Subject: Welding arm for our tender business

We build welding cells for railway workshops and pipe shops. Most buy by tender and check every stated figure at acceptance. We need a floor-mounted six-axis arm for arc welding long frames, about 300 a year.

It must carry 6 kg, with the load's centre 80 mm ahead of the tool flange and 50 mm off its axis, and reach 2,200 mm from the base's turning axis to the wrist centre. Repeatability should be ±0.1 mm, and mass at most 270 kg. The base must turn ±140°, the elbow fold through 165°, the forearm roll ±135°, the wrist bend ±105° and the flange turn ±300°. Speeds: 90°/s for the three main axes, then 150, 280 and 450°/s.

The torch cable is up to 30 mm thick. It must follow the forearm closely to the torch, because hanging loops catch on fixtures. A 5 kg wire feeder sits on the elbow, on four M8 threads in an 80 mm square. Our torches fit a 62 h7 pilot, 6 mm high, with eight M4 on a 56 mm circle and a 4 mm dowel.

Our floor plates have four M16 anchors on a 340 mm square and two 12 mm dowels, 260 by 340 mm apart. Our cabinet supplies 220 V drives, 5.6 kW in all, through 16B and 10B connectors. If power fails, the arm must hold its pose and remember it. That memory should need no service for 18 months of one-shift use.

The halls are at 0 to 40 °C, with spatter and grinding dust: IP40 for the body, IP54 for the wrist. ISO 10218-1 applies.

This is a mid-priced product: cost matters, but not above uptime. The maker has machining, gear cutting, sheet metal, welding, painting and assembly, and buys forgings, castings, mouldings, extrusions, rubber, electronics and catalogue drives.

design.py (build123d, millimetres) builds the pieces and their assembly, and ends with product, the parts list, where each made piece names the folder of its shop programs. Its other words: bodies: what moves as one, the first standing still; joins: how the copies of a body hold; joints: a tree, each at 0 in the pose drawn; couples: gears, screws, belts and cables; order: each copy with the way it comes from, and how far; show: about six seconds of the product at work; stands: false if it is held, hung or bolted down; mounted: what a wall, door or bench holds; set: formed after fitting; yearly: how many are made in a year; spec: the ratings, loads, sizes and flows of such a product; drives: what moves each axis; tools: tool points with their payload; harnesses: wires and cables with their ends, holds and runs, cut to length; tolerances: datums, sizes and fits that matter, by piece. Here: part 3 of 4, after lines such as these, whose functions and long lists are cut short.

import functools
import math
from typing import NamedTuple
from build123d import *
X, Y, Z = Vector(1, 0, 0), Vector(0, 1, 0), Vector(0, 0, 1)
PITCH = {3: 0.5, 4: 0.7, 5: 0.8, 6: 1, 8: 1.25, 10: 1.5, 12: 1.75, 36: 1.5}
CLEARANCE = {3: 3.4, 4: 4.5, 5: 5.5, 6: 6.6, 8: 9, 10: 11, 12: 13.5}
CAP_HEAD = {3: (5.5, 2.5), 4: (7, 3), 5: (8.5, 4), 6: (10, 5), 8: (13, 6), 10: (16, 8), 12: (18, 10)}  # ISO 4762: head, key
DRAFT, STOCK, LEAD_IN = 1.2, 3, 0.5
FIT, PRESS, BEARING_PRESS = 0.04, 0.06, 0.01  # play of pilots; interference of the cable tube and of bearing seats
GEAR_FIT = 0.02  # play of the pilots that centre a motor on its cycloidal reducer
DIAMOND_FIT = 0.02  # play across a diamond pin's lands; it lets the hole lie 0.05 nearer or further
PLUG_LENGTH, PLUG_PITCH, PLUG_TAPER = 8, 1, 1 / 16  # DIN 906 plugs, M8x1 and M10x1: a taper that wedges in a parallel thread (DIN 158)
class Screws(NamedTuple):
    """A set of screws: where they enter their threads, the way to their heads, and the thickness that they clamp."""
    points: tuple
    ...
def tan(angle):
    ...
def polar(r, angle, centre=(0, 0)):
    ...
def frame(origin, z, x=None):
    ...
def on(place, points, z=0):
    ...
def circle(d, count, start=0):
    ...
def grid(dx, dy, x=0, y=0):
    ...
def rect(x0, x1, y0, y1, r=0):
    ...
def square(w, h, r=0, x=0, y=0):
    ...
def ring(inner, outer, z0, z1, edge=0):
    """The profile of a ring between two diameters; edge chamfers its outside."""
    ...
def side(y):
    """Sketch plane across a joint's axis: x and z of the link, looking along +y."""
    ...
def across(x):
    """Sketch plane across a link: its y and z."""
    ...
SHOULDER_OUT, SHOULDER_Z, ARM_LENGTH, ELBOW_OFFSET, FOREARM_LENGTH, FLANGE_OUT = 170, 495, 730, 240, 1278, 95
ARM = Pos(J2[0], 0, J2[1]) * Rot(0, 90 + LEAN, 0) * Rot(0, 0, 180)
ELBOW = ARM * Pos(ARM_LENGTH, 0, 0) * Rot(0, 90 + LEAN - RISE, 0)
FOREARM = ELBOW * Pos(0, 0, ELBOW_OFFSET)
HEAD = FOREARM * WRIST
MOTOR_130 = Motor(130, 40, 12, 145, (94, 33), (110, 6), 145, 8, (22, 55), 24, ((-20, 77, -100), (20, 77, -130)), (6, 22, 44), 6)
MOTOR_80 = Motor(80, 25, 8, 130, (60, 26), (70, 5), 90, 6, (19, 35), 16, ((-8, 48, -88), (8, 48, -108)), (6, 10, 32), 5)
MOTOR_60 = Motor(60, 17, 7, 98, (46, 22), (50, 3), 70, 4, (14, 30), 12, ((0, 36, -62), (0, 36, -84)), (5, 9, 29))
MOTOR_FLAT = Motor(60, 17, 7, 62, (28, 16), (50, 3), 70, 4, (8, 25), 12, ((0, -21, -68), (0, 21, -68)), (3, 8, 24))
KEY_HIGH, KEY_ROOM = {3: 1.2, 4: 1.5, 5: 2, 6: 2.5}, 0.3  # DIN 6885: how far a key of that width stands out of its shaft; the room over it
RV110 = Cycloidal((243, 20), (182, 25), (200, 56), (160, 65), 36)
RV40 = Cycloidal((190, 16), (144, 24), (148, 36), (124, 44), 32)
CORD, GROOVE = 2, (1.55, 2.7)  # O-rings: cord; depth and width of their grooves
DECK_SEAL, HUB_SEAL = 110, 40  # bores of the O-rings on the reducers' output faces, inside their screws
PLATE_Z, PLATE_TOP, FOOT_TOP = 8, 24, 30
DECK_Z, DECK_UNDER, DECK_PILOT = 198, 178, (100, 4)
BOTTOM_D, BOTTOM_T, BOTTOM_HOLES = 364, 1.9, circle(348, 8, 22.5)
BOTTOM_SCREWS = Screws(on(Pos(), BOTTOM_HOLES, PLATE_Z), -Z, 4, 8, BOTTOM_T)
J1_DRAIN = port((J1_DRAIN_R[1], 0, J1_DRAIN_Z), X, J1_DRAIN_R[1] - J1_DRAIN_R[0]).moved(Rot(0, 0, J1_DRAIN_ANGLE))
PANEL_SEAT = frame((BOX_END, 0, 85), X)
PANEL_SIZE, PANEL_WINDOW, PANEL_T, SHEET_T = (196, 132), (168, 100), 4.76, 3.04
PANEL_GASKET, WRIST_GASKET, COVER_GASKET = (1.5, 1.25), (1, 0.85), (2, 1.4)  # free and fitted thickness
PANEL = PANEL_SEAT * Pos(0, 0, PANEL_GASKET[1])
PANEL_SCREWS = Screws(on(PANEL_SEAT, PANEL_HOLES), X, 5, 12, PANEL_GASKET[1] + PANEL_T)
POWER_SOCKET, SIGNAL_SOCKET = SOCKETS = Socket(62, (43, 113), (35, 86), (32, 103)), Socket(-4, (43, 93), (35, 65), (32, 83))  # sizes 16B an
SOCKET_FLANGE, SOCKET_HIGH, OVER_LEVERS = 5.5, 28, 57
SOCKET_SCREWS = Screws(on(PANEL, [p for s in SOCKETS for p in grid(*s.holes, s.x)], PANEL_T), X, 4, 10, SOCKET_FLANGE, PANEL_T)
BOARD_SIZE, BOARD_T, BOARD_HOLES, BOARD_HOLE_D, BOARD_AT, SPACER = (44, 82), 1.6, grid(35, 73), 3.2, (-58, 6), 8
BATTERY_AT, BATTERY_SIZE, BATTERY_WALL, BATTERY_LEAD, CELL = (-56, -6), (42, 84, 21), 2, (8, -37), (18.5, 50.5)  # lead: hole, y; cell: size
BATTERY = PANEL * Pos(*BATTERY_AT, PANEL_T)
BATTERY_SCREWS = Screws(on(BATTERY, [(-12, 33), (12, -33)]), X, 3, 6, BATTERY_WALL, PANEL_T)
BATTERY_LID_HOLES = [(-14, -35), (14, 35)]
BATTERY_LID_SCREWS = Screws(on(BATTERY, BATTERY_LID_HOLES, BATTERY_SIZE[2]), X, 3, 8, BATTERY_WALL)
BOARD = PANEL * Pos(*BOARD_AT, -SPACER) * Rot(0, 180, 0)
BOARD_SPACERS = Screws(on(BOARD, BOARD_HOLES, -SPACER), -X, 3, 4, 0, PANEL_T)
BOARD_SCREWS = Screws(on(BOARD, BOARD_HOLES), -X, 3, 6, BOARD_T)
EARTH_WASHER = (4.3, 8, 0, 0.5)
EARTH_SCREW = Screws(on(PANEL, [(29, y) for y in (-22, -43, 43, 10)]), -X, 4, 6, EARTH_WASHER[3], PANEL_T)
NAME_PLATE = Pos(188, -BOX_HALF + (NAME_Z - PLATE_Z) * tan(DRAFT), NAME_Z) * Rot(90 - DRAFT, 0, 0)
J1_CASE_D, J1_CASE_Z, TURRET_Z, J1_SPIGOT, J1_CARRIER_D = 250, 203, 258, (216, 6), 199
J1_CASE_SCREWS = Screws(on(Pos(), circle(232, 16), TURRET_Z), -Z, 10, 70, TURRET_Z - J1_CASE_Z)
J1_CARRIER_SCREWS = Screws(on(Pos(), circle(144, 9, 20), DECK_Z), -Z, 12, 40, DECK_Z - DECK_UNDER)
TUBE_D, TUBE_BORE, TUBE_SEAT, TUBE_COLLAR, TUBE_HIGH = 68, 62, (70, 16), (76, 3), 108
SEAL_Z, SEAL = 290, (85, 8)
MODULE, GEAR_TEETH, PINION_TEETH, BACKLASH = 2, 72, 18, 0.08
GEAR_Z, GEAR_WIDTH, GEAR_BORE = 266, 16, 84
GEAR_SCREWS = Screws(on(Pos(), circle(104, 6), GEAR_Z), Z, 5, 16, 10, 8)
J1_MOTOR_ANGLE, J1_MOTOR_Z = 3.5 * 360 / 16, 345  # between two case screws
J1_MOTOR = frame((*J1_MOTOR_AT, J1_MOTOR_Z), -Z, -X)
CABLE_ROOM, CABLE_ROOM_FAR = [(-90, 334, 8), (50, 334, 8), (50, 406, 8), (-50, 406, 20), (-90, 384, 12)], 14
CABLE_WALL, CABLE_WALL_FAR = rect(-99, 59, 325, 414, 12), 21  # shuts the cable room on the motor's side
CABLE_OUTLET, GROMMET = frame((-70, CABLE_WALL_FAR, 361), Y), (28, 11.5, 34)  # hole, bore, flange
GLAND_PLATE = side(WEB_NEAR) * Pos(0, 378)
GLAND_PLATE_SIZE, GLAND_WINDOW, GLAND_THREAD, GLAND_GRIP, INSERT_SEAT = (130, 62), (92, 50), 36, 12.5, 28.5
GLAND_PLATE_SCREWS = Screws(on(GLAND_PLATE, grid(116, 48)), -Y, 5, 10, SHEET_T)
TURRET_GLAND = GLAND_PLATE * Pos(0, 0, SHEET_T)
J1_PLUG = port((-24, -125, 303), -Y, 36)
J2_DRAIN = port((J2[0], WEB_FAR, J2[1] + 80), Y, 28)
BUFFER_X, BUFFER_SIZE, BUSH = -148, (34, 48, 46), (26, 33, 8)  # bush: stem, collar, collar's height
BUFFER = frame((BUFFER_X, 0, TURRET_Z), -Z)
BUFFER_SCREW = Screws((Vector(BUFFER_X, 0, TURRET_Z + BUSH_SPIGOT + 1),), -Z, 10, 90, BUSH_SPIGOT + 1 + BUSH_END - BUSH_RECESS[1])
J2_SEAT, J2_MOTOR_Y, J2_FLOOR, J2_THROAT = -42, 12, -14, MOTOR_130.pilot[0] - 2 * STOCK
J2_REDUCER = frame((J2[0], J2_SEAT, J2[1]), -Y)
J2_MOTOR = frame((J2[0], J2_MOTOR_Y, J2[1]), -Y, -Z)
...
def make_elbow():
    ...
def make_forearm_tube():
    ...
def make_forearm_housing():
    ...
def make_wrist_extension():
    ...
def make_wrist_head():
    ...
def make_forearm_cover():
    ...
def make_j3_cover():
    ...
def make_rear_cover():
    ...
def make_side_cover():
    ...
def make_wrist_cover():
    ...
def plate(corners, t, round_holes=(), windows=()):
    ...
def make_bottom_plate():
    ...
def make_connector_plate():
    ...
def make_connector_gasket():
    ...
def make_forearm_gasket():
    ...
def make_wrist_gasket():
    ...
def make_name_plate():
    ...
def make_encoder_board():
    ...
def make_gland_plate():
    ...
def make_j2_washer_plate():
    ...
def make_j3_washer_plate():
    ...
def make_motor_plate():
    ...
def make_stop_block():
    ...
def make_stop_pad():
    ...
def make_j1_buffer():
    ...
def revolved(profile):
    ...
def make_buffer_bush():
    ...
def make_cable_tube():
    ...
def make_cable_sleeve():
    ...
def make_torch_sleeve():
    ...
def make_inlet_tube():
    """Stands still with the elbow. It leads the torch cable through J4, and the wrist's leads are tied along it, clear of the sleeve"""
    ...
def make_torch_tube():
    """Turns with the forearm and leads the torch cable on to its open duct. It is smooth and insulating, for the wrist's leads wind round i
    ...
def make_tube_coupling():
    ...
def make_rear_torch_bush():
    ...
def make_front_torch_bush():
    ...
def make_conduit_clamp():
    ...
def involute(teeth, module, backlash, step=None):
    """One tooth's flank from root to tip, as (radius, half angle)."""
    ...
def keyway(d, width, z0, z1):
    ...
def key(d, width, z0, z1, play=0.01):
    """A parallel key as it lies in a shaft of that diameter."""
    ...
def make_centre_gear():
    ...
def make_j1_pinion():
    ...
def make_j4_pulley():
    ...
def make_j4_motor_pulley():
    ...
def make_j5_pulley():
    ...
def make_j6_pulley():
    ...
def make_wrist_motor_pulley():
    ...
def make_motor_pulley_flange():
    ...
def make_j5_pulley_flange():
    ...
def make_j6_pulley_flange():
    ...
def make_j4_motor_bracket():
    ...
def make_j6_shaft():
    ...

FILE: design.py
def make_tool_flange():
    with BuildPart() as flange:
        turned(TOOL_PROFILE)
        clear(TOOL_FLANGE_SCREWS.within(TOOL_FLANGE), 7.5)
        tap(TOOL_HOLES)
        tap(FLANGE_INDEX)
        ream(on(Pos(), [TOOL_DOWEL_AT], TOOL_T), Z, *TOOL_DOWEL)
        ream([UNIT_DOWEL.position - Z * UNIT_OUTPUT[1]], -Z, UNIT_PIN_SEAT, UNIT_PIN[1] / 2)
    return flange.part


# ---- Bought: motors
def rotor_profile(m, gap=0):
    """Shaft, magnet drum, brake disc and encoder disc"""
    r, drum, end = m.shaft[0] / 2 + gap, 0.27 * m.frame + gap, -m.body - m.cap[1] / 2
    discs = [(drum, -0.15 * m.body, -0.68 * m.body), (0.33 * m.frame + gap, -0.84 * m.body, -0.87 * m.body), (m.cap[0] / 3 + gap, end + 1, end)]
    return [q for big, z0, z1 in discs for q in ((r, z0 + gap), (big, z0 + gap), (big, z1 - gap), (r, z1 - gap))][:-1] + [(0, end - gap)]


def motor_case(m):
    h, c = m.frame / 2, m.frame / 2 - m.corner
    with BuildPart() as case:
        extrude(sketch(square(m.frame, m.frame, m.frame / 10)), -m.flange)
        extrude(sketch(repeated([(h, -c, 3), (h, c, 3), (0.76 * h, 1.15 * c, 2), (1.15 * c, 0.76 * h, 2)], 4)), -m.body)
        if m is MOTOR_130:
            extrude(sketch(rect(h - 5, h + 8, 3 - c, c - 3, 3), Pos(0, 0, -m.body)), 50)  # terminal lid
        turned([(0, -m.body - m.cap[1]), (m.cap[0] / 2, -m.body - m.cap[1], 4), (m.cap[0] / 2, -m.body), (0, -m.body)])
        turned(ring(0, m.pilot[0] - GEAR_FIT, -1, m.pilot[1], LEAD_IN))
        with Locations(*m.sockets):
            Box(m.socket, m.socket, m.socket)
        turned([(0, 10), (m.shaft[0] / 2 + 0.05, 10), (m.shaft[0] / 2 + 0.05, -4), (m.shaft[0] / 2 + 0.5, -4), *rotor_profile(m, 0.5)], mode=Mode.SUBTRACT)
        if m.end_screw:
            groove(m.pilot[0], m.pilot[1] / 2)
        clear(motor_screws(m, Pos(), 0), CAP_HEAD[m.screw][0] + 2, m.body)
    return case.part


def motor_rotor(m):
    d, length = m.shaft
    r = (d - 0.02) / 2
    with BuildPart() as rotor:
        turned([(0, length), (r - LEAD_IN, length), (r, length - LEAD_IN), (r, -0.15 * m.body), *rotor_profile(m)[1:]])
        add(key(d, *m.key))
        if m.end_screw:
            tap(Screws((Z * length,), Z, m.end_screw, 14))
    return rotor.part


# ---- Bought: reducers
def groove(d, z):
    turned(ring(d - 2 * GROOVE[0], d + 1, z - GROOVE[1] / 2, z + GROOVE[1] / 2), mode=Mode.SUBTRACT)

def j1_reducer_case():
    with BuildPart() as case:
        turned(ring(J1_CARRIER_D + 0.1, J1_CASE_D, J1_CASE_Z, TURRET_Z, 1))
        turned(ring(J1_CARRIER_D + 0.1, J1_SPIGOT[0] - FIT, TURRET_Z - 1, TURRET_Z + J1_SPIGOT[1], LEAD_IN))
        turned(ring(0, J1_CARRIER_D + 14.1, J1_CASE_Z + 11.95, TURRET_Z - 11.95), mode=Mode.SUBTRACT)
        groove(J1_SPIGOT[0], TURRET_Z + J1_SPIGOT[1] / 2)
        clear(J1_CASE_SCREWS)
    return case.part


def j1_reducer_carrier():
    with BuildPart() as carrier:
        turned(ring(88, J1_CARRIER_D, DECK_Z, TURRET_Z - 1, 1))
        turned(ring(88, J1_CARRIER_D + 14, J1_CASE_Z + 12, TURRET_Z - 12))
        turned(ring(0, 100, J1_CASE_Z + 21.95, J1_CASE_Z + 32.05), mode=Mode.SUBTRACT)
        turned(ring(88, DECK_PILOT[0] - FIT, DECK_Z - DECK_PILOT[1] + 0.5, J1_CASE_Z + 21.95, LEAD_IN))
        tap(J1_CARRIER_SCREWS)
    return carrier.part


def j1_reducer_input():
    with BuildPart() as sun:
        turned(ring(TUBE_D + 4, 87.9, J1_CASE_Z + 22, TURRET_Z))
        turned(ring(TUBE_D + 4, 99.9, J1_CASE_Z + 22, J1_CASE_Z + 32))
        turned(ring(TUBE_D + 4, 118, TURRET_Z, GEAR_Z))
        turned(ring(TUBE_D + 4, GEAR_BORE - FIT, GEAR_Z - 1, GEAR_Z + 6, LEAD_IN))
        tap(GEAR_SCREWS)
    return sun.part


def cycloidal_case(unit, screws):
    with BuildPart() as case:
        turned(ring(0, unit.flange[0], 0, unit.flange[1], 1))
        turned(ring(0, unit.spigot[0] - GEAR_FIT, -unit.spigot[1], 1, 1))
        turned(ring(0, unit.barrel[0], 1, unit.barrel[1], 2))
        Hole(unit.carrier[0] / 2 + 0.03)
        turned(ring(0, unit.carrier[0] + 12.1, -10.05, unit.barrel[1] - 9.95), mode=Mode.SUBTRACT)
        groove(unit.spigot[0], -SPIGOT_SEAL)
        clear(screws, CAP_HEAD[screws.size][0] + 1.5, 8)
    return case.part


def cycloidal_carrier(unit, screws, sleeve_end):
    with BuildPart() as carrier:
        turned(ring(INPUT_STEM + 1, unit.carrier[0] - FIT, 2 - unit.spigot[1], unit.carrier[1], LEAD_IN))
        turned(ring(INPUT_STEM + 1, unit.carrier[0] + 12, -10, unit.barrel[1] - 10))
        bore(unit.sleeve + 2, 60, Pos(0, 0, sleeve_end + 1), 0)
        tap(screws)
    return carrier.part


def input_gear(unit, motor, screw):
    d, length = motor.shaft
    with BuildPart() as gear:
        turned(ring(0, unit.sleeve, motor.pilot[1] + 3, length + INPUT_WEB, 1))
        turned(ring(0, INPUT_STEM, length, length + screw.grip, 1))
        bore(d, length, Pos(0, 0, length), 0)
        keyway(d, motor.key[0], 0, length)
        Hole(CLEARANCE[screw.size] / 2)
    return gear.part


def j4_unit_spline():
    with BuildPart() as spline:
        turned(ring(J4_HUB[0] + 0.1, J4_BODY[0] - FIT, 0, J4_BODY[1], LEAD_IN))
        turned(ring(0, 82, 8, 22), mode=Mode.SUBTRACT)
        clear(J4_UNIT_SCREWS.within(J4_UNIT), 9.5)
    return spline.part


def j4_unit_output():
    d, z0, z1 = J4_RING
    with BuildPart() as output:
        turned(ring(SLEEVE[0] + 0.2, d, z0, z1, LEAD_IN))
        turned(ring(SLEEVE[0] + 0.2, J4_PILOT[0] - FIT, z1 - 1, z1 + J4_PILOT[1], LEAD_IN))
        bore(J4_BODY[0] + 0.05, 10, Pos(0, 0, J4_BODY[1] + 0.05), 0)
        holes(seats(J4_UNIT_SCREWS.within(J4_UNIT)), ring(0, 9.5, 0, z1))
        ream([(TUBE_DOWELS[0].Y, 0, z1)], Z, PIN[0], PIN[1] / 2)
        for screws in (TUBE_SCREWS.within(across(J4_SEAT)), *J4_INDEX):
            tap(screws)
    return output.part


def j4_wave_generator():
    d, hole, out = J4_HUB
    with BuildPart() as wave:
        turned(ring(hole, d - 0.02, -out, J4_BODY[1] - 0.5, LEAD_IN))
        turned(ring(hole, 81, 8.05, 21.95))
        add(key(d, J4_PULLEY.key, 1 - out, 21 - out))
    return wave.part


def wrist_unit_housing(hub, sealed=False):
    with BuildPart() as housing:
        turned(ring(hub[0] + 0.1, UNIT_FLANGE[0], 0, UNIT_FLANGE[1], LEAD_IN))
        turned(ring(hub[0] + 0.1, UNIT_SPIGOT[0] - FIT, -UNIT_SPIGOT[1], 1, LEAD_IN))
        turned(ring(0, 64, -4, 8), mode=Mode.SUBTRACT)
        turned(ring(0, UNIT_OUTPUT[0] + 0.1, 5.95, 20), mode=Mode.SUBTRACT)
        turned(ring(0, UNIT_OUTPUT[0] + 6.1, 5.95, 11.05), mode=Mode.SUBTRACT)
        if sealed:
            groove(UNIT_SPIGOT[0], -UNIT_SPIGOT[1] / 2)
        clear(UNIT_SCREWS, 7.5)
        tap(UNIT_INDEX)
    return housing.part


def wrist_unit_output(hole, pilot):
    with BuildPart() as output:
        turned(ring(hole, UNIT_OUTPUT[0], 6, UNIT_OUTPUT[1], LEAD_IN))
        turned(ring(40, UNIT_OUTPUT[0] + 6, 6, 11))
        bore(*pilot, Pos(0, 0, UNIT_OUTPUT[1]))
        tap(UNIT_OUTPUT_HOLES)
        ream([UNIT_DOWEL.position], Z, UNIT_PIN[0], UNIT_PIN[2])
    return output.part


def wrist_wave_generator(d, hole, out):
    with BuildPart() as wave:
        turned(ring(hole, d - 0.02, -out, 5.5, LEAD_IN))
        turned(ring(hole, 63, -3.95, 5))
        add(key(d, J5_PULLEY.key, 2.5 - out, 10.5 - out))
    return wave.part


def bevel_gear(teeth, mate, hub, back, hole, floor, key_width, screw_z, screw):
    """A straight bevel gear, cut to order by a gear maker, with its apex at the origin and a tooth on +x."""
    r, z = teeth * BEVEL_MODULE / 2, mate * BEVEL_MODULE / 2
    cone = math.hypot(r, z)
    sin, cos, toe = r / cone, z / cone, 1 - BEVEL_FACE / cone
    heel = lambda h: (r + h * cos, z - h * sin)
    flank = [(h - r / cos, a / cos) for h, a in involute(teeth / cos, BEVEL_MODULE, 2 * BACKLASH)]
    flank = [(flank[0][0] - 0.4, flank[0][1]), *flank[-4:]]
    outline = [Vector(heel(h)[0], s * heel(h)[0] * tan(a), heel(h)[1]) for s in (-1, 1) for h, a in flank[::-s]]
    root = heel(-1.25 * BEVEL_MODULE)
    with BuildPart() as gear:
        turned([(0, root[1] * toe * 0.99), (root[0] * toe * 0.99, root[1] * toe * 0.99), (root[0] * 1.01, root[1] * 1.01), (root[0] - 1, root[1] + 1), (hub / 2, root[1] + 1), (hub / 2, back), (0, back)])
        tooth = Solid.make_loft([Wire.make_polygon([p * k for p in outline]) for k in (toe, 1)], ruled=True)
        with PolarLocations(0, teeth):
            add(tooth)
        bore(hole, back - floor, Pos(0, 0, back))
        bore(min(hole, J6_HUB[1]), floor, Pos(0, 0, floor), 0)
        keyway(hole, key_width, floor, back)
        tap(Screws((Vector(hub / 2, 0, screw_z),), X, screw, SET_SCREW[screw], 0, (hub - hole) / 2 + 1.5))
    return gear.part


def belt(small, large, span):
    """An endless toothed belt, drawn as its back on the pulleys' tips"""
    width, back = BELT[small.pitch][1:]
    with BuildPart() as band:
        for more, mode in ((back, Mode.ADD), (0, Mode.SUBTRACT)):
            a, b = large.r + more, small.r + more
            angle = math.degrees(math.acos((a - b) / span))
            with BuildSketch():
                with BuildLine():
                    first = ThreePointArc(polar(a, angle), (-a, 0), polar(a, -angle))
                    second = ThreePointArc(polar(b, -angle, (span, 0)), (span + b, 0), polar(b, angle, (span, 0)))
                    Line(first @ 1, second @ 0)
                    Line(second @ 1, first @ 0)
                make_face()
            extrude(amount=width / 2, both=True, mode=mode)
    return band.part


# ---- Bought: standard parts
def hexagon(across_flats, z0, z1, mode=Mode.ADD):
    extrude(sketch(circle(across_flats / math.sqrt(0.75), 6), Pos(0, 0, z0)), z1 - z0, mode=mode)


@functools.cache
def cap_screw(size, length):
    head, key = CAP_HEAD[size]
    with BuildPart() as screw:
        turned([(0, -length), (0.42 * size, -length), (size / 2, 0.08 * size - length), (size / 2, 0), (head / 2, 0), (head / 2, 0.9 * size), (head / 2 - 0.1 * size, size), (0, size)])
        hexagon(key, 0.45 * size, size, Mode.SUBTRACT)
    return screw.part


@functools.cache
def set_screw(size, length):
    with BuildPart() as screw:
        turned([(0, -length), (0.38 * size, -length), (size / 2, 0.12 * size - length), (size / 2, 0), (0, 0)])
        hexagon(size / 2, -0.39 * length, 0, Mode.SUBTRACT)
    return screw.part


@functools.cache
def taper_plug(size):
    tip = (size - PLUG_TAPER * (PLUG_LENGTH - 3)) / 2
    with BuildPart() as plug:
        turned([(0, -PLUG_LENGTH), (tip - LEAD_IN, -PLUG_LENGTH), (tip, LEAD_IN - PLUG_LENGTH), (size / 2, -3), (size / 2, 0), (0, 0)])  # its last three turns are wedged in the port
        hexagon(size / 2, -PLUG_LENGTH / 2, 0, Mode.SUBTRACT)
    return plug.part


def o_ring(d):
    with BuildPart() as seal:
        Torus(d / 2 - GROOVE[0] + CORD / 2, CORD / 2)
    return seal.part


def face_ring(hole):
    return Pos(0, 0, CORD / 2 - GROOVE[0]) * o_ring(hole + 2 * GROOVE[0])


def lip_seal():
    r, R, high = TUBE_D / 2, SEAL[0] / 2, SEAL[1]
    return revolved([(R + 0.1, 0), (R + 0.1, high), (r + 0.5, high), (r + 1, 4), (r - 0.3, 2), (r + 1, 0.8), (r + 2.5, 0.8), (r + 2.5, high - 2), (R - 2, high - 2), (R - 2, 0)])


def grommet():
    """Slit, to go round the harness once the plugs have passed the bare hole; it grips the harness and shuts the cable room"""
    (r, hole, flange), wall = (d / 2 for d in GROMMET), CABLE_WALL_FAR - CABLE_ROOM_FAR
    with BuildPart() as rubber:
        turned([(hole, 2, 1), (hole, -wall - 2, 1), (r - 0.5, -wall - 2), (r + 0.2, -wall), (r + 0.2, 0), (flange, 0), (flange, 2, 1)])
        face_off(Pos(0, 0, -wall - 2), rect(0, GROMMET[2], -0.1, 0.1))
    return rubber.part


def dowel(d, length):
    return Pos(0, 0, -length / 2) * revolved(ring(0, d, 0, length, LEAD_IN))


def diamond_pin(d, length, pressed):
    """Clocks a joint that a pilot or a round dowel centres: its free end is relieved along x, toward that, and bears on two lands only."""
    with BuildPart() as pin:
        add(Pos(0, 0, length / 2 - pressed) * dowel(d, length))
        turned(ring(d - DIAMOND_FIT, 2 * d, 0, length), mode=Mode.SUBTRACT)
        with BuildSketch():
            Circle(d)
            Polygon((0.4 * d, 0), (0, 0.65 * d), (-0.4 * d, 0), (0, -0.65 * d), align=None, mode=Mode.SUBTRACT)
        extrude(amount=length, mode=Mode.SUBTRACT)
    return pin.part


def battery_box():
    # Without its contact springs
    w, h, high = BATTERY_SIZE
    with BuildPart() as box:
        extrude(sketch(square(w, h, 3)), high)
        turned(ring(0, BATTERY_LEAD[0] - 0.4, -PANEL_T - 1, 0), Pos(0, BATTERY_LEAD[1]))
        face_off(Pos(0, 0, BATTERY_WALL), square(w - 2 * BATTERY_WALL, CELL[1]))
        clear(BATTERY_SCREWS.within(BATTERY), 7)
        tap(BATTERY_LID_SCREWS.within(BATTERY))
    return box.part


def battery_lid():
    return plate(square(*BATTERY_SIZE[:2], 3), BATTERY_WALL, [(CLEARANCE[3], BATTERY_LID_HOLES)])


def bearing_ring(size, outer):
    return revolved(ring(size[1] + 0.06, size[2], 0, size[3], 0.3) if outer else ring(size[0], size[1], 0, size[3]))


def pad_sleeve():
    d, flange, high = PAD_SLEEVE
    return revolved([*ring(CLEARANCE[4], d, 0, PAD_GRIP - high)[:3], *ring(CLEARANCE[4], flange, PAD_GRIP - high, PAD_GRIP)[1:]])


def circlip():
    # Without its eyes
    with BuildPart() as clip:
        turned(ring(CIRCLIP[0], CIRCLIP_GROOVE[0], 0, CIRCLIP[1]))
        face_off(Pos(), rect(0, CIRCLIP_GROOVE[0], -3, 3))
    return clip.part


def gland():
    """Its mouth holds the insert. The bore is as wide right through, so that the harness passes with its plugs on."""
    with BuildPart() as fitting:
        hexagon(42, 0, 7)
        hexagon(42, 14, 24)
        turned([(0, -10), (GLAND_THREAD / 2, -10), (GLAND_THREAD / 2, 1), (19, 1), (19, 15), (20.5, 15), (20.5, GLAND_HIGH, 4), (0, GLAND_HIGH)])
        bore(INSERT_SEAT, GLAND_HIGH + 10, Pos(0, 0, GLAND_HIGH))
    return fitting.part


def gland_insert():
    """Slit, to go round the threaded harness; squeezed in a gland's mouth or under a saddle, it grips that and keeps it off the metal's edges"""
    with BuildPart() as insert:
        turned(ring(GLAND_GRIP, INSERT_SEAT + 0.4, -INSERT_LENGTH / 2, INSERT_LENGTH / 2, 1))
        face_off(Pos(0, 0, -INSERT_LENGTH / 2), rect(0, INSERT_SEAT, -0.1, 0.1))
    return insert.part


def lock_nut():
    with BuildPart() as nut:
        hexagon(41, 0, 5)
        Hole(GLAND_THREAD / 2)
    return nut.part


def socket(size):
    # Without its contacts, and with both locking levers shut
    w, body = size.flange[0], size.flange[1] - 20
    with BuildPart() as housing:
        add(plate(square(*size.flange, 4), SOCKET_FLANGE, [(CLEARANCE[4], grid(*size.holes))]))
        extrude(sketch(square(w, body, 5)), SOCKET_HIGH)
        extrude(sketch(square(*size.cut, 3), inset=0.5), -SOCKET_DEEP)
        for end in (Pos(), Rot(0, 0, 180)):
            lever = end * Pos(0, body / 2)
            turned(ring(0, 8, -OVER_LEVERS / 2, OVER_LEVERS / 2), lever * frame((0, -14, 14), X))
            for x in (-w / 2 - 5, w / 2 + 2):
                extrude(sketch([(-20, 8, 4), (-26, 42, 4), (-12, 42, 4), (1, 26, 2), (1, 8, 4)], lever * across(x)), 3)
            extrude(sketch(rect(-w / 2 - 3, w / 2 + 3, -1, 0.8), lever * Pos(0, 0, 14)), 10)
            extrude(sketch(rect(-10, 10, 0, 14, 2), lever * Pos(0, 0, 19)), 4)
        face_off(Pos(0, 0, 16), square(*size.cut, 3))
    return housing.part


def spacer():
    with BuildPart() as post:
        hexagon(5.5, 0, SPACER)
        turned(ring(0, 3, -BOARD_SPACERS.length, 0))
        bore(3, 6, Pos(0, 0, SPACER), 0)
    return post.part


def tie_mount():
    length, width, high = TIE_MOUNT
    with BuildPart() as mount:
        add(plate(square(length, width, 3), 2, [(CLEARANCE[4], [(TIE_SCREW_AT, 0)])]))
        extrude(sketch(square(10, width - 2, 1, -TIE_AT)), high)
        extrude(sketch(square(12, 6, 0, -TIE_AT), Pos(0, 0, 2)), 3, mode=Mode.SUBTRACT)
    return mount.part


# ---- Places
J1_GEAR = Rot(0, 0, J1_MOTOR_ANGLE - 180 / GEAR_TEETH)
J1_ROTOR = frame(J1_MOTOR.position, -Z, Vector(*polar(-1, J1_MOTOR_ANGLE)))
J4_WHEEL, J4_DRIVER = (frame((J4_BELT_X + J4_PULLEY.width / 2, J4_UNIT.position.Y, J4_UNIT.position.Z), -X),
                       frame((J4_BELT_X - J4_PULLEY.width / 2, J4_MOTOR.position.Y, J4_MOTOR.position.Z), X, Z))
J5_WHEEL, J5_DRIVER = frame((FOREARM_LENGTH, J5_BELT_Y + J5_PULLEY.width / 2, 0), -Y, Z), frame((J5_MOTOR.position.X, J5_BELT_Y - J5_PULLEY.width / 2, 0), Y)
J6_WHEEL, J6_DRIVER = frame((0, J6_BELT_Y - J6_PULLEY.width / 2, 0), Y), frame((J6_MOTOR.position.X, J6_BELT_Y + J6_PULLEY.width / 2, 0), -Y)
PADS = FRONT_PAD, REAR_PAD, ARM * J3_FRONT_PAD, ELBOW * J3_REAR_PAD
INSERTS = [*(place * Pos(0, 0, GLAND_HIGH - INSERT_LENGTH / 2) for place in (TURRET_GLAND, ELBOW * ELBOW_GLAND)), *(ARM * seat * frame((0, 0, -CLAMP_DROP), X) for seat in CLAMPS)]
J4_SPAN = Vector(0, J4_MOTOR.position.Y, J4_MOTOR.position.Z - ELBOW_OFFSET)
J6_SHAFT, J6_INPUT = frame((0, 0, 0), Y), across(0) * Rot(0, 0, 180 / BEVEL_TEETH[1])
INDEX_SCREWS = [*((ELBOW * J4_UNIT, row) for row in J4_INDEX), (HEAD * J6_UNIT, UNIT_INDEX), (HEAD * TOOL_FLANGE, FLANGE_INDEX), (FOREARM * J5_UNIT, UNIT_INDEX), (HEAD, HEAD_INDEX)]
EARTH_SCREWS = "Earth screw", "Base earth screw", "Turret earth screw", "Elbow earth screw", "Forearm earth screw"

# Class 12.9. All screws and set screws go in with medium thread lock, but for those on plastic and the earth screws, which have toothed washers.
SCREWS = {
    "Connector plate screw": (Pos(), PANEL_SCREWS), "Socket screw": (Pos(), SOCKET_SCREWS), "Board screw": (Pos(), BOARD_SCREWS), "Earth screw": (Pos(), EARTH_SCREW),
    "Base earth screw": (Pos(), BASE_EARTH_SCREW), "Base tie screw": (Pos(), BASE_TIE_SCREWS), "Bottom plate screw": (Pos(), BOTTOM_SCREWS),
    "Battery box screw": (Pos(), BATTERY_SCREWS), "Battery lid screw": (Pos(), BATTERY_LID_SCREWS), "Turret earth screw": (Pos(), TURRET_EARTH_SCREW),
    "J3 front pad screw": (ARM, pad_screws(J3_FRONT_PAD)), "J3 rear pad screw": (ELBOW, pad_screws(J3_REAR_PAD)), "J6 pulley screw": (HEAD * J6_SHAFT, J6_SHAFT_SCREW),
    "J1 carrier screw": (Pos(), J1_CARRIER_SCREWS), "J1 case screw": (Pos(), J1_CASE_SCREWS), "Centre gear screw": (J1_GEAR, GEAR_SCREWS),
    "J1 motor screw": (Pos(), J1_MOTOR_SCREWS), "J1 pinion screw": (Pos(), J1_SHAFT_SCREW), "Buffer screw": (Pos(), BUFFER_SCREW),
    "Gland plate screw": (Pos(), GLAND_PLATE_SCREWS), "Turret tie screw": (Pos(), TURRET_TIE_SCREW), "Stop block screw": (Pos(), STOP_SCREWS),
    "Front pad screw": (Pos(), pad_screws(FRONT_PAD)), "Rear pad screw": (Pos(), pad_screws(REAR_PAD)),
    "J2 case screw": (Pos(), J2_CASE_SCREWS), "J2 motor screw": (Pos(), J2_MOTOR_SCREWS), "J2 input screw": (Pos(), J2_SHAFT_SCREW),
    "J2 hub screw": (ARM, J2_ARM_SCREWS), "J3 hub screw": (ARM, J3_ARM_SCREWS), "Clamp screw": (ARM, CLAMP_SCREWS),
    "J3 case screw": (ELBOW, J3_CASE_SCREWS), "J3 motor screw": (ELBOW, J3_MOTOR_SCREWS), "J3 input screw": (ELBOW, J3_SHAFT_SCREW),
    "J3 cover screw": (ELBOW, FAR_COVER_SCREWS), "Elbow earth screw": (ELBOW, ELBOW_EARTH_SCREWS), "Side cover screw": (ELBOW, SIDE_COVER_SCREWS),
    "Rear cover screw": (ELBOW, REAR_COVER_SCREWS), "Inlet screw": (ELBOW, INLET_SCREWS), "J4 unit screw": (ELBOW, J4_UNIT_SCREWS), "J4 motor screw": (ELBOW, J4_MOTOR_SCREWS),
    "J4 bracket screw": (ELBOW, J4_BRACKET_SCREWS), "Tube screw": (FOREARM, TUBE_SCREWS), "Housing screw": (FOREARM, HOUSING_SCREWS),
    "Forearm cover screw": (FOREARM, COVER_SCREWS), "Motor plate screw": (FOREARM, MOTOR_PLATE_SCREWS), "Forearm earth screw": (FOREARM, FOREARM_EARTH_SCREW),
    "J5 motor screw": (FOREARM, J5_MOTOR_SCREWS), "J6 motor screw": (FOREARM, J6_MOTOR_SCREWS), "Extension screw": (FOREARM, EXTENSION_SCREWS),
    "Short extension screw": (FOREARM, SUNK_SCREWS), "Wrist cover screw": (FOREARM, WRIST_COVER_SCREWS), "J5 unit screw": (FOREARM, J5_UNIT_SCREWS),
    "Head screw": (HEAD, HEAD_SCREWS), "J6 unit screw": (HEAD * J6_UNIT, UNIT_SCREWS), "Tool flange screw": (HEAD, TOOL_FLANGE_SCREWS)}


def screws(name):
    place, row = SCREWS[name]
    return [place * seat * cap_screw(row.size, row.length) for seat in seats(row, row.grip)]


def plugs(place, row):
    return [place * seat * taper_plug(row.size) for seat in seats(row)]


def on_key(d, width, z, size=4):
    return frame((d / 2 + KEY_HIGH[width] + SET_SCREW[size], 0, z), X) * set_screw(size, SET_SCREW[size])


def in_pulley(p):
    return on_key(p.bores[-1][0], p.key, p.screw[1], p.screw[0])


if __name__ == "__main__":
    large_case, large_rotor, flat_case, flat_rotor = motor_case(MOTOR_130), motor_rotor(MOTOR_130), motor_case(MOTOR_FLAT), motor_rotor(MOTOR_FLAT)
    stop_pad, clamp, motor_plate, motor_pulley = make_stop_pad(), make_conduit_clamp(), make_motor_plate(), make_wrist_motor_pulley()
    wrist_motors, under_teeth = (FOREARM * J5_MOTOR, FOREARM * J6_MOTOR), Pos(0, 0, -FLANGE_T)
    assembly = Compound(children=[
        Pos() * make_base(),  # Base-1
        NAME_PLATE * make_name_plate(),  # Name plate-1
        PANEL_SEAT * make_connector_gasket(),  # Connector gasket-1
        PANEL * make_connector_plate(),  # Connector plate-1
        PANEL * Pos(POWER_SOCKET.x, 0, PANEL_T) * socket(POWER_SOCKET),  # Power socket-1
        PANEL * Pos(SIGNAL_SOCKET.x, 0, PANEL_T) * socket(SIGNAL_SOCKET),  # Signal socket-1
        BATTERY * battery_box(),  # Battery box-1
        BATTERY * Pos(0, 0, BATTERY_SIZE[2]) * battery_lid(),  # Battery lid-1
        *[BATTERY * frame((k * (CELL[0] + 0.5) / 2, 0, BATTERY_WALL + CELL[0] / 2), Y) * dowel(*CELL) for k in (-1, 1)],  # Backup cell
        Pos(0, 0, PLATE_Z - BOTTOM_T) * make_bottom_plate(),  # Bottom plate-1
        *[seat * spacer() for seat in seats(BOARD_SPACERS)],  # Board spacer
        *[place * seat * revolved(ring(*EARTH_WASHER)) for place, row in map(SCREWS.get, EARTH_SCREWS) for seat in seats(row)],  # Earth lock washer
        BOARD * make_encoder_board(),  # Encoder board-1
        Pos(0, 0, DECK_Z - DECK_PILOT[1]) * make_cable_tube(),  # Cable tube-1
        Pos(0, 0, DECK_Z) * face_ring(DECK_SEAL),  # Deck O-ring-1
        Pos() * j1_reducer_carrier(),  # J1 reducer carrier-1
        Pos() * j1_reducer_case(),  # J1 reducer case-1
        J1_GEAR * j1_reducer_input(),  # J1 reducer input-1
        J1_GEAR * Pos(0, 0, GEAR_Z) * make_centre_gear(),  # Centre gear-1
        Pos(0, 0, TURRET_Z + J1_SPIGOT[1] / 2) * o_ring(J1_SPIGOT[0]),  # J1 O-ring-1

        Pos(0, 0, SEAL_Z) * lip_seal(),  # J1 lip seal-1
        Pos() * make_turret(),  # Turret-1
        *[place * large_case for place in (J1_MOTOR, J2_MOTOR)],  # Large motor
        *[place * large_rotor for place in (J1_ROTOR, J2_MOTOR)],  # Large motor rotor
        *[place * Pos(0, 0, MOTOR_130.pilot[1] / 2) * o_ring(MOTOR_130.pilot[0]) for place in (J1_MOTOR, J2_MOTOR)],  # Large motor O-ring
        J1_ROTOR * make_j1_pinion(),  # J1 pinion-1
        BUFFER * make_buffer_bush(),  # Buffer bush-1
        BUFFER * Pos(0, 0, BUSH[2]) * make_j1_buffer(),  # J1 buffer-1
        GLAND_PLATE * make_gland_plate(),  # Gland plate-1
        *[place * gland() for place in (TURRET_GLAND, ELBOW * ELBOW_GLAND)],  # Conduit gland
        *[place * gland_insert() for place in INSERTS],  # Gland insert
        flipped(GLAND_PLATE) * lock_nut(),  # Gland nut-1
        *[place * tie_mount() for place in (TURRET_TIE, *BASE_TIES)],  # Tie mount
        CABLE_OUTLET * grommet(),  # Grommet-1
        STOP_BLOCK * make_stop_block(),  # Stop block-1
        *[frame(p, Y) * dowel(*STOP_PIN) for p in STOP_DOWELS],  # Stop dowel
        *[place * stop_pad for place in PADS],  # Stop pad
        *[seat * pad_sleeve() for place in PADS for seat in seats(pad_screws(place))],  # Pad sleeve
        *[*plugs(Pos(), J1_PLUG), *plugs(Pos(), J2_DRAIN), *plugs(ARM, J2_PLUG), *plugs(ELBOW, J3_PLUG), *plugs(ARM, J3_OUTLET), *plugs(Pos(), J1_DRAIN)],  # Grease plug
        J2_REDUCER * cycloidal_case(RV110, J2_CASE_SCREWS.within(J2_REDUCER)),  # J2 reducer case-1
        J2_REDUCER * cycloidal_carrier(RV110, J2_ARM_SCREWS.moved(ARM).within(J2_REDUCER), MOTOR_130.shaft[1] + INPUT_WEB + J2_SEAT - J2_MOTOR_Y),  # J2 reducer carrier-1
        J2_MOTOR * input_gear(RV110, MOTOR_130, J2_SHAFT_SCREW),  # J2 input gear-1
        J2_REDUCER * Pos(0, 0, -SPIGOT_SEAL) * o_ring(RV110.spigot[0]),  # J2 O-ring-1
        ARM * make_lower_arm(),  # Lower arm-1
        *[ARM * side(hub.face + HUB_SEAT) * Pos(hub.x, 0) * face_ring(HUB_SEAL) for hub in (LOWER_HUB, UPPER_HUB)],  # Hub O-ring
        *[ARM * LOWER_FLOOR * Rot(0, 0, a) * make_j2_washer_plate() for a in LOWER_CLUSTERS],  # J2 washer plate
        *[ARM * UPPER_FLOOR * Rot(0, 0, a) * make_j3_washer_plate() for a in UPPER_CLUSTERS],  # J3 washer plate
        *[ARM * seat * CLAMP_ON_SEAT * clamp for seat in CLAMPS],  # Conduit clamp
        ELBOW * make_elbow(),  # Elbow-1
        ELBOW * J3_REDUCER * cycloidal_case(RV40, J3_CASE_SCREWS.within(J3_REDUCER)),  # J3 reducer case-1
        ELBOW * J3_REDUCER * cycloidal_carrier(RV40, J3_ARM_SCREWS.moved(ARM).within(ELBOW * J3_REDUCER), MOTOR_80.shaft[1] + INPUT_WEB + J3_MOTOR_Y - J3_SEAT),  # J3 reducer carrier-1
        ELBOW * J3_MOTOR * input_gear(RV40, MOTOR_80, J3_SHAFT_SCREW),  # J3 input gear-1
        ELBOW * J3_REDUCER * Pos(0, 0, -SPIGOT_SEAL) * o_ring(RV40.spigot[0]),  # J3 O-ring-1
        ELBOW * J3_MOTOR * motor_case(MOTOR_80),  # J3 motor-1
        ELBOW * J3_MOTOR * motor_rotor(MOTOR_80),  # J3 motor rotor-1
        ELBOW * J3_MOTOR * Pos(0, 0, MOTOR_80.pilot[1] / 2) * o_ring(MOTOR_80.pilot[0]),  # J3 motor O-ring-1
        ELBOW * FAR_FACE * make_j3_cover(),  # J3 cover-1
        ELBOW * SIDE_COVER * make_side_cover(),  # Side cover-1
        ELBOW * REAR_COVER * make_rear_cover(),  # Rear cover-1
        ELBOW * INLET * make_rear_torch_bush(),  # Rear torch bush-1
        *[ELBOW * INLET * seats(row, (TORCH_TUBE[0] - INLET_NOSE[0]) / 2 + row.length)[0] * set_screw(row.size, row.length) for row in INLET_SET_SCREWS],  # Inlet set screw
        FOREARM * across(0) * make_inlet_tube(),  # Inlet tube-1
        FOREARM * across(COUPLING_X) * make_tube_coupling(),  # Tube coupling-1
        FOREARM * FRONT_BUSH * make_front_torch_bush(),  # Front torch bush-1
        FOREARM * across(0) * make_torch_tube(),  # Torch tube-1
        ELBOW * J4_UNIT * j4_unit_spline(),  # J4 circular spline-1
        ELBOW * J4_UNIT * j4_unit_output(),  # J4 output ring-1
        ELBOW * J4_UNIT * j4_wave_generator(),  # J4 wave generator-1
        ELBOW * J4_WHEEL * make_j4_pulley(),  # J4 pulley-1
        ELBOW * J4_WHEEL * in_pulley(J4_PULLEY),  # J4 set screw-1
        ELBOW * J4_MOTOR * motor_case(MOTOR_60),  # J4 motor-1
        ELBOW * J4_MOTOR * motor_rotor(MOTOR_60),  # J4 motor rotor-1
        ELBOW * J4_MOTOR * make_j4_motor_bracket(),  # J4 motor bracket-1
        *[ELBOW * seat * revolved(ring(6.4, 12, 0, 1.6)) for seat in seats(J4_BRACKET_SCREWS, J4_BRACKET_SCREWS.grip - 1.6)],  # Bracket washer
        ELBOW * J4_DRIVER * make_j4_motor_pulley(),  # J4 motor pulley-1
        ELBOW * frame((J4_BELT_X, 0, ELBOW_OFFSET), X, J4_SPAN) * belt(J4_MOTOR_PULLEY, J4_PULLEY, J4_SPAN.length),  # J4 belt-1
        FOREARM * across(TUBE_START + J4_PILOT[1]) * make_cable_sleeve(),  # Cable sleeve-1
        FOREARM * make_forearm_tube(),  # Forearm tube-1
        FOREARM * make_forearm_housing(),  # Forearm housing-1
        FOREARM * seats(HOUSING_PLUG)[0] * set_screw(HOUSING_PLUG.size, HOUSING_PLUG.length),  # Inspection plug-1
        FOREARM * RIM * make_forearm_gasket(),  # Forearm gasket-1
        FOREARM * FOREARM_COVER * make_forearm_cover(),  # Forearm cover-1
        *[place * flat_case for place in wrist_motors],  # Wrist motor
        *[place * flat_rotor for place in wrist_motors],  # Wrist motor rotor
        *[place * motor_plate for place in wrist_motors],  # Motor plate
        *[FOREARM * seat * revolved(ring(*SLOT_WASHER)) for seat in seats(MOTOR_PLATE_SCREWS, MOTOR_PLATE[2])],  # Motor plate washer
        *[FOREARM * place * motor_pulley for place in (J5_DRIVER, J6_DRIVER)],  # Wrist motor pulley
        *[FOREARM * place * under_teeth * make_motor_pulley_flange() for place in (J5_DRIVER, J6_DRIVER)],  # Motor pulley flange
        FOREARM * frame((FOREARM_LENGTH, J5_BELT_Y, 0), Y, -X) * belt(WRIST_MOTOR_PULLEY, J5_PULLEY, FOREARM_LENGTH - J5_MOTOR.position.X),  # J5 belt-1
        FOREARM * frame((FOREARM_LENGTH, J6_BELT_Y, 0), Y, -X) * belt(WRIST_MOTOR_PULLEY, J6_PULLEY, FOREARM_LENGTH - J6_MOTOR.position.X),  # J6 belt-1
        FOREARM * make_wrist_extension(),  # Wrist extension-1
        FOREARM * frame(EXTENSION_DOWELS[0], X) * dowel(*PIN),  # Dowel-1
        FOREARM * frame(EXTENSION_DOWELS[1], X, Z) * diamond_pin(*PIN, PIN[1] / 2),  # Extension dowel-1
        *[FOREARM * frame(p, way) * diamond_pin(*PIN, PIN[1] / 2) for p, way in zip(TUBE_DOWELS, (X, -X))],  # Tube dowel
        *[HEAD * place * flipped(UNIT_DOWEL) * diamond_pin(*UNIT_PIN[:2], UNIT_PIN[1] / 2) for place in (J5_OUTPUT, J6_UNIT)],  # Wrist dowel
        FOREARM * WRIST_COVER * make_wrist_gasket(),  # Wrist gasket-1
        FOREARM * WRIST_COVER * Pos(0, 0, WRIST_GASKET[1]) * make_wrist_cover(),  # Wrist cover-1
        FOREARM * J5_UNIT * wrist_unit_housing(UNIT_HUB),  # Wrist unit housing-1
        HEAD * J5_OUTPUT * wrist_unit_output(UNIT_HUB[1], UNIT_PILOT),  # Wrist unit output-1
        FOREARM * J5_UNIT * wrist_wave_generator(*UNIT_HUB),  # Wrist wave generator-1
        HEAD * J6_UNIT * wrist_unit_housing(J6_HUB, sealed=True),  # J6 unit housing-1
        HEAD * J6_UNIT * wrist_unit_output(TORCH_SLEEVE[0] + 0.2, J6_PILOT),  # J6 unit output-1
        HEAD * J6_INPUT * Pos(0, 0, J6_SEAT) * wrist_wave_generator(*J6_HUB),  # J6 wave generator-1
        HEAD * J6_UNIT * Pos(0, 0, -UNIT_SPIGOT[1] / 2) * o_ring(UNIT_SPIGOT[0]),  # J6 O-ring-1
        FOREARM * J5_WHEEL * under_teeth * make_j5_pulley_flange(),  # J5 pulley flange-1
        HEAD * J6_WHEEL * under_teeth * make_j6_pulley_flange(),  # J6 pulley flange-1
        FOREARM * J5_WHEEL * make_j5_pulley(),  # J5 pulley-1
        HEAD * make_wrist_head(),  # Wrist head-1
        HEAD * J6_SHAFT * make_j6_shaft(),  # J6 shaft-1
        HEAD * J6_WHEEL * make_j6_pulley(),  # J6 pulley-1
        HEAD * J6_SHAFT * key(SHAFT_D, *SHAFT_KEYS[0]),  # Pinion key-1
        HEAD * J6_SHAFT * key(SHAFT_D, *SHAFT_KEYS[1]),  # Pulley key-1
        HEAD * J6_SHAFT * revolved(ring(SHAFT_D + 0.1, SHAFT_COLLAR, PULLEY_BEARING_Y + PULLEY_BEARING[3], J6_WHEEL.position.Y)),  # Pulley spacer-1
        HEAD * J6_WHEEL * Pos(0, 0, J6_PULLEY.length) * revolved(ring(*END_WASHER)),  # Pulley washer-1
        HEAD * HEAD_SEAL * Pos(0, 0, GROOVE[1] / 2) * o_ring(TORCH_SLEEVE[0] - 0.4 + 2 * GROOVE[0]),  # Head O-ring-1
        *[copy for row in HEAD_PLUGS for copy in plugs(HEAD, row)],  # Head grease plug
        HEAD * J6_SHAFT * Pos(0, 0, HEAD_BEARING_Y) * bearing_ring(HEAD_BEARING, False),  # Head bearing inner ring-1
        HEAD * J6_SHAFT * Pos(0, 0, HEAD_BEARING_Y) * bearing_ring(HEAD_BEARING, True),  # Head bearing outer ring-1
        HEAD * J6_SHAFT * Pos(0, 0, PULLEY_BEARING_Y) * bearing_ring(PULLEY_BEARING, False),  # Pulley bearing inner ring-1
        HEAD * J6_SHAFT * Pos(0, 0, PULLEY_BEARING_Y) * bearing_ring(PULLEY_BEARING, True),  # Pulley bearing outer ring-1
        HEAD * CIRCLIP_SEAT * circlip(),  # Head circlip-1
        HEAD * J6_SHAFT * revolved(ring(SHAFT_D + 0.1, 14, PINION_BACK + PINION_SHIM[3], HEAD_BEARING_Y)),  # Pinion spacer-1
        HEAD * J6_SHAFT * Pos(0, 0, PINION_BACK) * revolved(ring(*PINION_SHIM)),  # Pinion shim-1
        HEAD * across(BEVEL_WHEEL[5]) * revolved(ring(*WHEEL_SHIM)),  # Wheel shim-1
        HEAD * J6_SHAFT * bevel_gear(*BEVEL_PINION),  # Bevel pinion-1
        HEAD * J6_INPUT * bevel_gear(*BEVEL_WHEEL),  # Bevel wheel-1
        ELBOW * J4_DRIVER * in_pulley(J4_MOTOR_PULLEY),  # Set screw-1
        FOREARM * J5_DRIVER * in_pulley(WRIST_MOTOR_PULLEY),  # Set screw-2
        FOREARM * J6_DRIVER * in_pulley(WRIST_MOTOR_PULLEY),  # Set screw-3
        FOREARM * J5_WHEEL * in_pulley(J5_PULLEY),  # Set screw-4
        HEAD * J6_SHAFT * on_key(SHAFT_D, *BEVEL_PINION[-3:]),  # Pinion set screw-1
        HEAD * J6_INPUT * on_key(J6_HUB[0], *BEVEL_WHEEL[-3:]),  # Set screw-5
        HEAD * SLEEVE_SEAT * make_torch_sleeve(),  # Torch sleeve-1
        HEAD * flipped(SLEEVE_SEAT) * face_ring(SLEEVE_SEAL),  # Sleeve O-ring-1
        HEAD * TOOL_FLANGE * make_tool_flange(),  # Tool flange-1
        *[place * seats(row)[0] * cap_screw(row.size, row.length) for place, row in INDEX_SCREWS],  # Index screw
        *screws("Connector plate screw"),  # Connector plate screw
        *screws("Socket screw"),  # Socket screw
        *screws("Board screw"),  # Board screw
        *screws("Earth screw"),  # Earth screw
        *screws("Base earth screw"),  # Base earth screw
        *screws("Base tie screw"),  # Base tie screw
        *screws("Bottom plate screw"),  # Bottom plate screw
        *screws("Battery box screw"),  # Battery box screw
        *screws("Battery lid screw"),  # Battery lid screw
        *screws("Turret earth screw"),  # Turret earth screw
        *screws("J1 carrier screw"),  # J1 carrier screw
        *screws("J1 case screw"),  # J1 case screw
        *screws("Centre gear screw"),  # Centre gear screw
        *screws("J1 motor screw"),  # J1 motor screw
        *screws("J1 pinion screw"),  # J1 pinion screw
        *screws("Buffer screw"),  # Buffer screw
        *screws("Gland plate screw"),  # Gland plate screw
        *screws("Turret tie screw"),  # Turret tie screw
        *screws("Stop block screw"),  # Stop block screw
        *screws("Front pad screw"),  # Front pad screw
        *screws("Rear pad screw"),  # Rear pad screw
        *screws("J2 case screw"),  # J2 case screw
        *screws("J2 motor screw"),  # J2 motor screw
        *screws("J2 input screw"),  # J2 input screw
        *screws("J2 hub screw"),  # J2 hub screw
        *screws("J3 hub screw"),  # J3 hub screw
        *screws("Clamp screw"),  # Clamp screw
        *screws("J3 case screw"),  # J3 case screw
        *screws("J3 motor screw"),  # J3 motor screw
        *screws("J3 input screw"),  # J3 input screw
        *screws("J3 cover screw"),  # J3 cover screw
        *screws("J3 front pad screw"),  # J3 front pad screw
        *screws("J3 rear pad screw"),  # J3 rear pad screw
        *screws("Elbow earth screw"),  # Elbow earth screw
        *screws("Side cover screw"),  # Side cover screw
        *screws("Rear cover screw"),  # Rear cover screw
        *screws("Inlet screw"),  # Inlet screw
        *screws("J4 unit screw"),  # J4 unit screw
        *screws("J4 motor screw"),  # J4 motor screw
        *screws("J4 bracket screw"),  # J4 bracket screw
        *screws("Tube screw"),  # Tube screw
        *screws("Housing screw"),  # Housing screw
        *screws("Forearm cover screw"),  # Forearm cover screw
        *screws("Motor plate screw"),  # Motor plate screw
        *screws("Forearm earth screw"),  # Forearm earth screw
        *screws("J6 pulley screw"),  # J6 pulley screw
        *screws("J5 motor screw"),  # J5 motor screw
        *screws("J6 motor screw"),  # J6 motor screw
        *screws("Extension screw"),  # Extension screw
        *screws("Short extension screw"),  # Short extension screw
        *screws("Wrist cover screw"),  # Wrist cover screw
        *screws("J5 unit screw"),  # J5 unit screw
        *screws("Head screw"),  # Head screw
        *screws("J6 unit screw"),  # J6 unit screw
        *screws("Tool flange screw"),  # Tool flange screw
    ])


# ---- The product
def spot(place, x=0, y=0, z=0):
    return [round(v, 3) for v in (place * Pos(x, y, z)).position]


def heading(place, way=Z):
    return [round(v, 6) for v in (place * Pos(way)).position - place.position]


def all_of(*names):
    return [f"{name}-{k + 1}" for name in names for k in range(len(SCREWS[name][1].points))]


def copies(name, count):
    return [f"{name}-{k + 1}" for k in range(count)]


def put(what, place, travel, way=Z):
    return {"put": [what] if isinstance(what, str) else what, "from": heading(place, way), "travel": travel}


def screw_in(name):
    place, row = SCREWS[name]
    return put(all_of(name), place, row.length + 5, row.way)


def group(name, first, *steps):
    return {"group": name, "steps": [{"put": first}, *steps]}


def hinge(name, parent, child, place, limits=None):
    return {"name": name, "type": "hinge", "on": parent, "moves": child, "at": spot(place), "axis": heading(place), **({"range": limits} if limits else {})}


RED, BLACK, AMBER = "#e8141c paint", "#1c1c1e paint", "#b8640f plastic"
IRON, CAST_ALLOY, ALLOY, SHEET, GEAR_STEEL, POM = "ductile iron", "aluminium A356", "aluminium 6061-T6", "mild steel S235", "alloy steel 42CrMo4", "acetal (POM)"
SAFE_ABS = "ABS V-0"  # flame-retardant, class UL 94 V-0: plain ABS goes on burning once spatter lights it
# Between casting and milling, A356 is treated to T6 and iron is stress relieved; the pieces' steps leave that out
# Pads and buffer are urethane rubber of 90 Shore A, the foam is closed-cell EPDM
MADE = {
    "Base": (IRON, BLACK), "Turret": (IRON, RED), "Lower arm": (CAST_ALLOY, RED), "Elbow": (CAST_ALLOY, RED), "Forearm tube": (CAST_ALLOY, RED),
    "Forearm housing": (CAST_ALLOY, RED), "Wrist extension": (CAST_ALLOY, RED), "Wrist head": (CAST_ALLOY, BLACK),
    "Forearm cover": (SAFE_ABS, "#262628 plastic"), "J3 cover": (SAFE_ABS, "#1c1c1e plastic"), "Rear cover": (SAFE_ABS, "#262628 plastic"),
    "Side cover": (ALLOY, "#262628 paint"), "Wrist cover": (ALLOY, BLACK), "Name plate": ("aluminium 5052-H32", "#38383a paint"),
    "Connector plate": (SHEET, BLACK), "Connector gasket": ("rubber NBR", "black rubber"), "Encoder board": ("FR4", "green plastic"), "Gland plate": (SHEET, BLACK),
    "Forearm gasket": ("foam", "black rubber"), "Wrist gasket": ("rubber NBR", "black rubber"),
    "J2 washer plate": ("steel C45", "blackened steel"), "J3 washer plate": ("steel C45", "blackened steel"), "Motor plate": (SHEET, "zinc steel"),
    "Stop block": ("steel C45", "blackened steel"), "Stop pad": ("rubber", AMBER), "J1 buffer": ("rubber", AMBER), "Buffer bush": (GEAR_STEEL, "blackened steel"),
    "Cable tube": ("steel C45", "steel"), "Cable sleeve": (POM, "white plastic"), "Torch sleeve": (ALLOY, "aluminium"), "Conduit clamp": (ALLOY, "aluminium"),
    "Torch tube": (POM, "black plastic"), "Rear torch bush": (ALLOY, "aluminium"), "Front torch bush": (POM, "black plastic"), "Bottom plate": (SHEET, BLACK),
    "Centre gear": (GEAR_STEEL, "steel"), "J1 pinion": (GEAR_STEEL, "steel"), "J6 shaft": ("steel C45", "steel"), "Tool flange": ("steel C45", "blackened steel"),
    **{name: (ALLOY, "aluminium") for name in ("J4 pulley", "J4 motor pulley", "J5 pulley", "J6 pulley", "Wrist motor pulley", "J4 motor bracket", "Inlet tube", "Tube coupling")},
    **{f"{name} pulley flange": ("aluminium 5052-H32", "aluminium") for name in ("Motor", "J5", "J6")}}
STAKED = {"Wrist motor pulley-1": "Motor pulley flange-1", "Wrist motor pulley-2": "Motor pulley flange-2", "J5 pulley-1": "J5 pulley flange-1", "J6 pulley-1": "J6 pulley flange-1"}

SERVO = "AC servo motor 220 V {} W {} N m 3000 rpm ({} at most), {} frame, with 24 V brake {} N m and 17-bit multi-turn absolute encoder"
SEALED_SERVO = SERVO + ", FKM oil seal on the shaft"  # the shafts of J1 to J3 run in their reducers' grease, which must not reach the brakes
LARGE_SERVO, J3_SERVO = SEALED_SERVO.format(2000, 6.4, 4500, 130, 12), SEALED_SERVO.format(1000, 3.2, 5000, 80, 3.8)
J4_SERVO, WRIST_SERVO = SERVO.format(400, 1.27, 6000, 60, 1.5), SERVO.format(100, 0.32, 6000, "flat 60", 0.39)
J1_RATIO, J2_RATIO, J3_RATIO, WAVE_RATIO = 36.75, 161, 153, 50
J1_NAME, J2_NAME, J3_NAME = (f"{kind}, {ratio}:1, with angular-contact main bearings and oil seal" for kind, ratio in (
    ("hollow cycloidal reducer RV-100C", J1_RATIO), ("cycloidal reducer RV-110E", J2_RATIO), ("cycloidal reducer RV-40E", J3_RATIO)))
J4_NAME, WRIST_NAME, J6_NAME = (f"hollow strain wave reducer size {size}, {WAVE_RATIO}:1, {hub[1]} bore, with keyed, shielded input and sealed crossed-roller bearing"
                                for size, hub in ((32, J4_HUB), (25, UNIT_HUB), (25, J6_HUB)))
BATTERY_NAME = "battery box for two size A cells, with screw-on lid and leads, in flame-retardant ABS of class UL 94 V-0"


def thread(size, start, end, male=False, pitch=None):
    return {"male": male, "d": size, "pitch": pitch or PITCH[size], "from": spot(Pos(start)), "to": spot(Pos(end))}


def unit(name, grams, finish="steel", *tapped, material="steel", threads=()):
    threads = [*threads, *(thread(row.size, p, p - row.way * row.thread) for row in tapped for p in row.points)]
    return {"bought": name, "grams": grams, "finish": finish, "material": material, **({"threads": threads} if threads else {})}


def shaft_end(motor):
    return Screws((Z * motor.shaft[1],), Z, motor.end_screw, 14)


def bevel(sizes, grams):
    teeth, _, hub, _, hole, _, _, z, screw = sizes
    return unit(f"hardened straight bevel gear, module {BEVEL_MODULE}, {teeth} teeth, bore {hole} with keyway", grams, threads=[thread(screw, (hub / 2, 0, z), (hole / 2, 0, z))])


BOUGHT = {
    "Large motor": unit(LARGE_SERVO, 7400, BLACK), "Large motor rotor": unit(LARGE_SERVO, 3000, "steel", shaft_end(MOTOR_130)),
    "J3 motor": unit(J3_SERVO, 2500, BLACK), "J3 motor rotor": unit(J3_SERVO, 1000, "steel", shaft_end(MOTOR_80)),
    "J4 motor": unit(J4_SERVO, 1100, BLACK), "J4 motor rotor": unit(J4_SERVO, 400),
    "Wrist motor": unit(WRIST_SERVO, 600, BLACK), "Wrist motor rotor": unit(WRIST_SERVO, 200),
    "J1 reducer case": unit(J1_NAME, 7500), "J1 reducer carrier": unit(J1_NAME, 12000, "blackened steel", J1_CARRIER_SCREWS), "J1 reducer input": unit(J1_NAME, 1000, "steel", GEAR_SCREWS),
    "J2 reducer case": unit(J2_NAME, 7000), "J2 reducer carrier": unit(J2_NAME, 10400, "blackened steel", J2_ARM_SCREWS.moved(ARM).within(J2_REDUCER)), "J2 input gear": unit(J2_NAME, 320),
    "J3 reducer case": unit(J3_NAME, 3300, "blackened steel"), "J3 reducer carrier": unit(J3_NAME, 6000, "blackened steel", J3_ARM_SCREWS.moved(ARM).within(ELBOW * J3_REDUCER)),
    "J3 input gear": unit(J3_NAME, 200),
    "J4 circular spline": unit(J4_NAME, 1500), "J4 output ring": unit(J4_NAME, 1000, "blackened steel", TUBE_SCREWS.within(across(J4_SEAT)), *J4_INDEX), "J4 wave generator": unit(J4_NAME, 600),
    "Wrist unit housing": unit(WRIST_NAME, 550, "blackened steel", UNIT_INDEX), "Wrist unit output": unit(WRIST_NAME, 420, "blackened steel", UNIT_OUTPUT_HOLES), "Wrist wave generator": unit(WRIST_NAME, 200),
    "J6 unit housing": unit(J6_NAME, 530, "blackened steel", UNIT_INDEX), "J6 unit output": unit(J6_NAME, 390, "blackened steel", UNIT_OUTPUT_HOLES), "J6 wave generator": unit(J6_NAME, 210),

    "Bevel pinion": bevel(BEVEL_PINION, 85), "Bevel wheel": bevel(BEVEL_WHEEL, 290),
    **{name: unit(f"shim ring DIN 988 {hole}x{d}x{t}", grams) for name, (hole, d, _, t), grams in (("Pinion shim", PINION_SHIM, 0.5), ("Wheel shim", WHEEL_SHIM, 2.8))},
    "J4 belt": unit("toothed belt HTD 395-5M-9, 5 mm pitch", 14, "black rubber", material="rubber"),
    "J5 belt": unit("toothed belt HTD 843-3M-6, 3 mm pitch", 13, "black rubber", material="rubber"),
    "J6 belt": unit("toothed belt HTD 960-3M-6, 3 mm pitch", 15, "black rubber", material="rubber"),
    "J1 lip seal": unit(f"radial shaft seal {TUBE_D}x{SEAL[0]}x{SEAL[1]} NBR", 25, "black rubber", material="rubber NBR"),
    "Power socket": unit("modular heavy-duty panel socket size 16B with two levers, 9 contacts 40 A + 29 contacts 10 A + PE, 250 V", 290, "grey paint", material="aluminium"),
    "Signal socket": unit("heavy-duty panel socket size 10B with two levers, 18 pins, screened", 170, "grey paint", material="aluminium"),
    "Board spacer": unit("brass spacer M3x8, male and female", 2, "brass", material="brass", threads=[thread(3, (0, 0, 0), (0, 0, -BOARD_SPACERS.length), True), thread(3, (0, 0, SPACER), (0, 0, SPACER - 6))]),
    "Conduit gland": unit(f"cable gland M36x1.5 for a slit insert, {INSERT_SEAT} bore right through, nickel-plated brass", 150, "chrome", material="brass", threads=[thread(GLAND_THREAD, (0, 0, 0), (0, 0, -10), True)]),
    "Gland insert": unit(f"slit rubber cable insert for an M36 gland, {GLAND_GRIP} bore", 9, "black rubber", material="rubber NBR"),
    "Gland nut": unit("lock nut M36x1.5", 18, "chrome", material="brass", threads=[thread(GLAND_THREAD, (0, 0, 0), (0, 0, 5))]),
    "Earth lock washer": unit("toothed lock washer DIN 6797 A4.3", 0.2, "zinc steel"),
    "Grommet": unit(f"slit rubber cable grommet for a {GROMMET[0]} mm hole, {GROMMET[1]} bore", 7, "black rubber", material="rubber"),
    "Battery box": unit(BATTERY_NAME, 30, "black plastic", BATTERY_LID_SCREWS.within(BATTERY), material=SAFE_ABS), "Battery lid": unit(BATTERY_NAME, 7, "black plastic", material=SAFE_ABS),
    "Backup cell": unit("primary cell ER18505, 3.6 V 4 Ah", 30, "#5a3c8c plastic"),
    "Stop dowel": unit("hardened dowel pin ISO 8734 12x30", 26), "Pinion key": unit("parallel key DIN 6885 A 3x3x10", 0.7), "Pulley key": unit("parallel key DIN 6885 A 3x3x6", 0.4),
    **{name: unit("diamond locating pin 5x12, hardened", 1.7) for name in ("Tube dowel", "Extension dowel")}, "Wrist dowel": unit("diamond locating pin 4x10, hardened", 0.9),
    "Pulley spacer": unit("steel spacer ring 10x12.5x2.5", 0.9), "Pulley washer": unit("steel washer 3.2x14x1", 1.1, "zinc steel"),
    **{name: unit(f"taper thread plug DIN 906 M{size}x{PLUG_PITCH}, hexagon socket, with sealant", grams, "zinc steel", threads=[thread(size, (0, 0, 0), (0, 0, -PLUG_LENGTH), True, PLUG_PITCH)])
       for name, size, grams in (("Grease plug", J1_PLUG.size, 4), ("Head grease plug", HEAD_PLUGS[0].size, 2.6))},
    "Inspection plug": {"bought": "ISO4026 M10x6", "finish": "zinc steel"},
    "Tie mount": unit("screw-on cable tie mount", 1, "black plastic", material="PA6"),
    "Pad sleeve": unit("flanged steel spacer sleeve for M4, 6x6", 0.9, "zinc steel"),
    "Pinion spacer": unit("steel spacer sleeve 10x14x5", 2.9), "Head circlip": unit("circlip DIN 472 26x1.2", 1.7, "blackened steel", material="spring steel"),
    "Deck O-ring": {"bought": f"ORING {DECK_SEAL}x{CORD}"}, "Hub O-ring": {"bought": f"ORING {HUB_SEAL}x{CORD}"}, "Head O-ring": {"bought": f"ORING {TORCH_SLEEVE[0]}x{CORD}"},
    "Sleeve O-ring": {"bought": f"ORING {SLEEVE_SEAL}x{CORD}"},
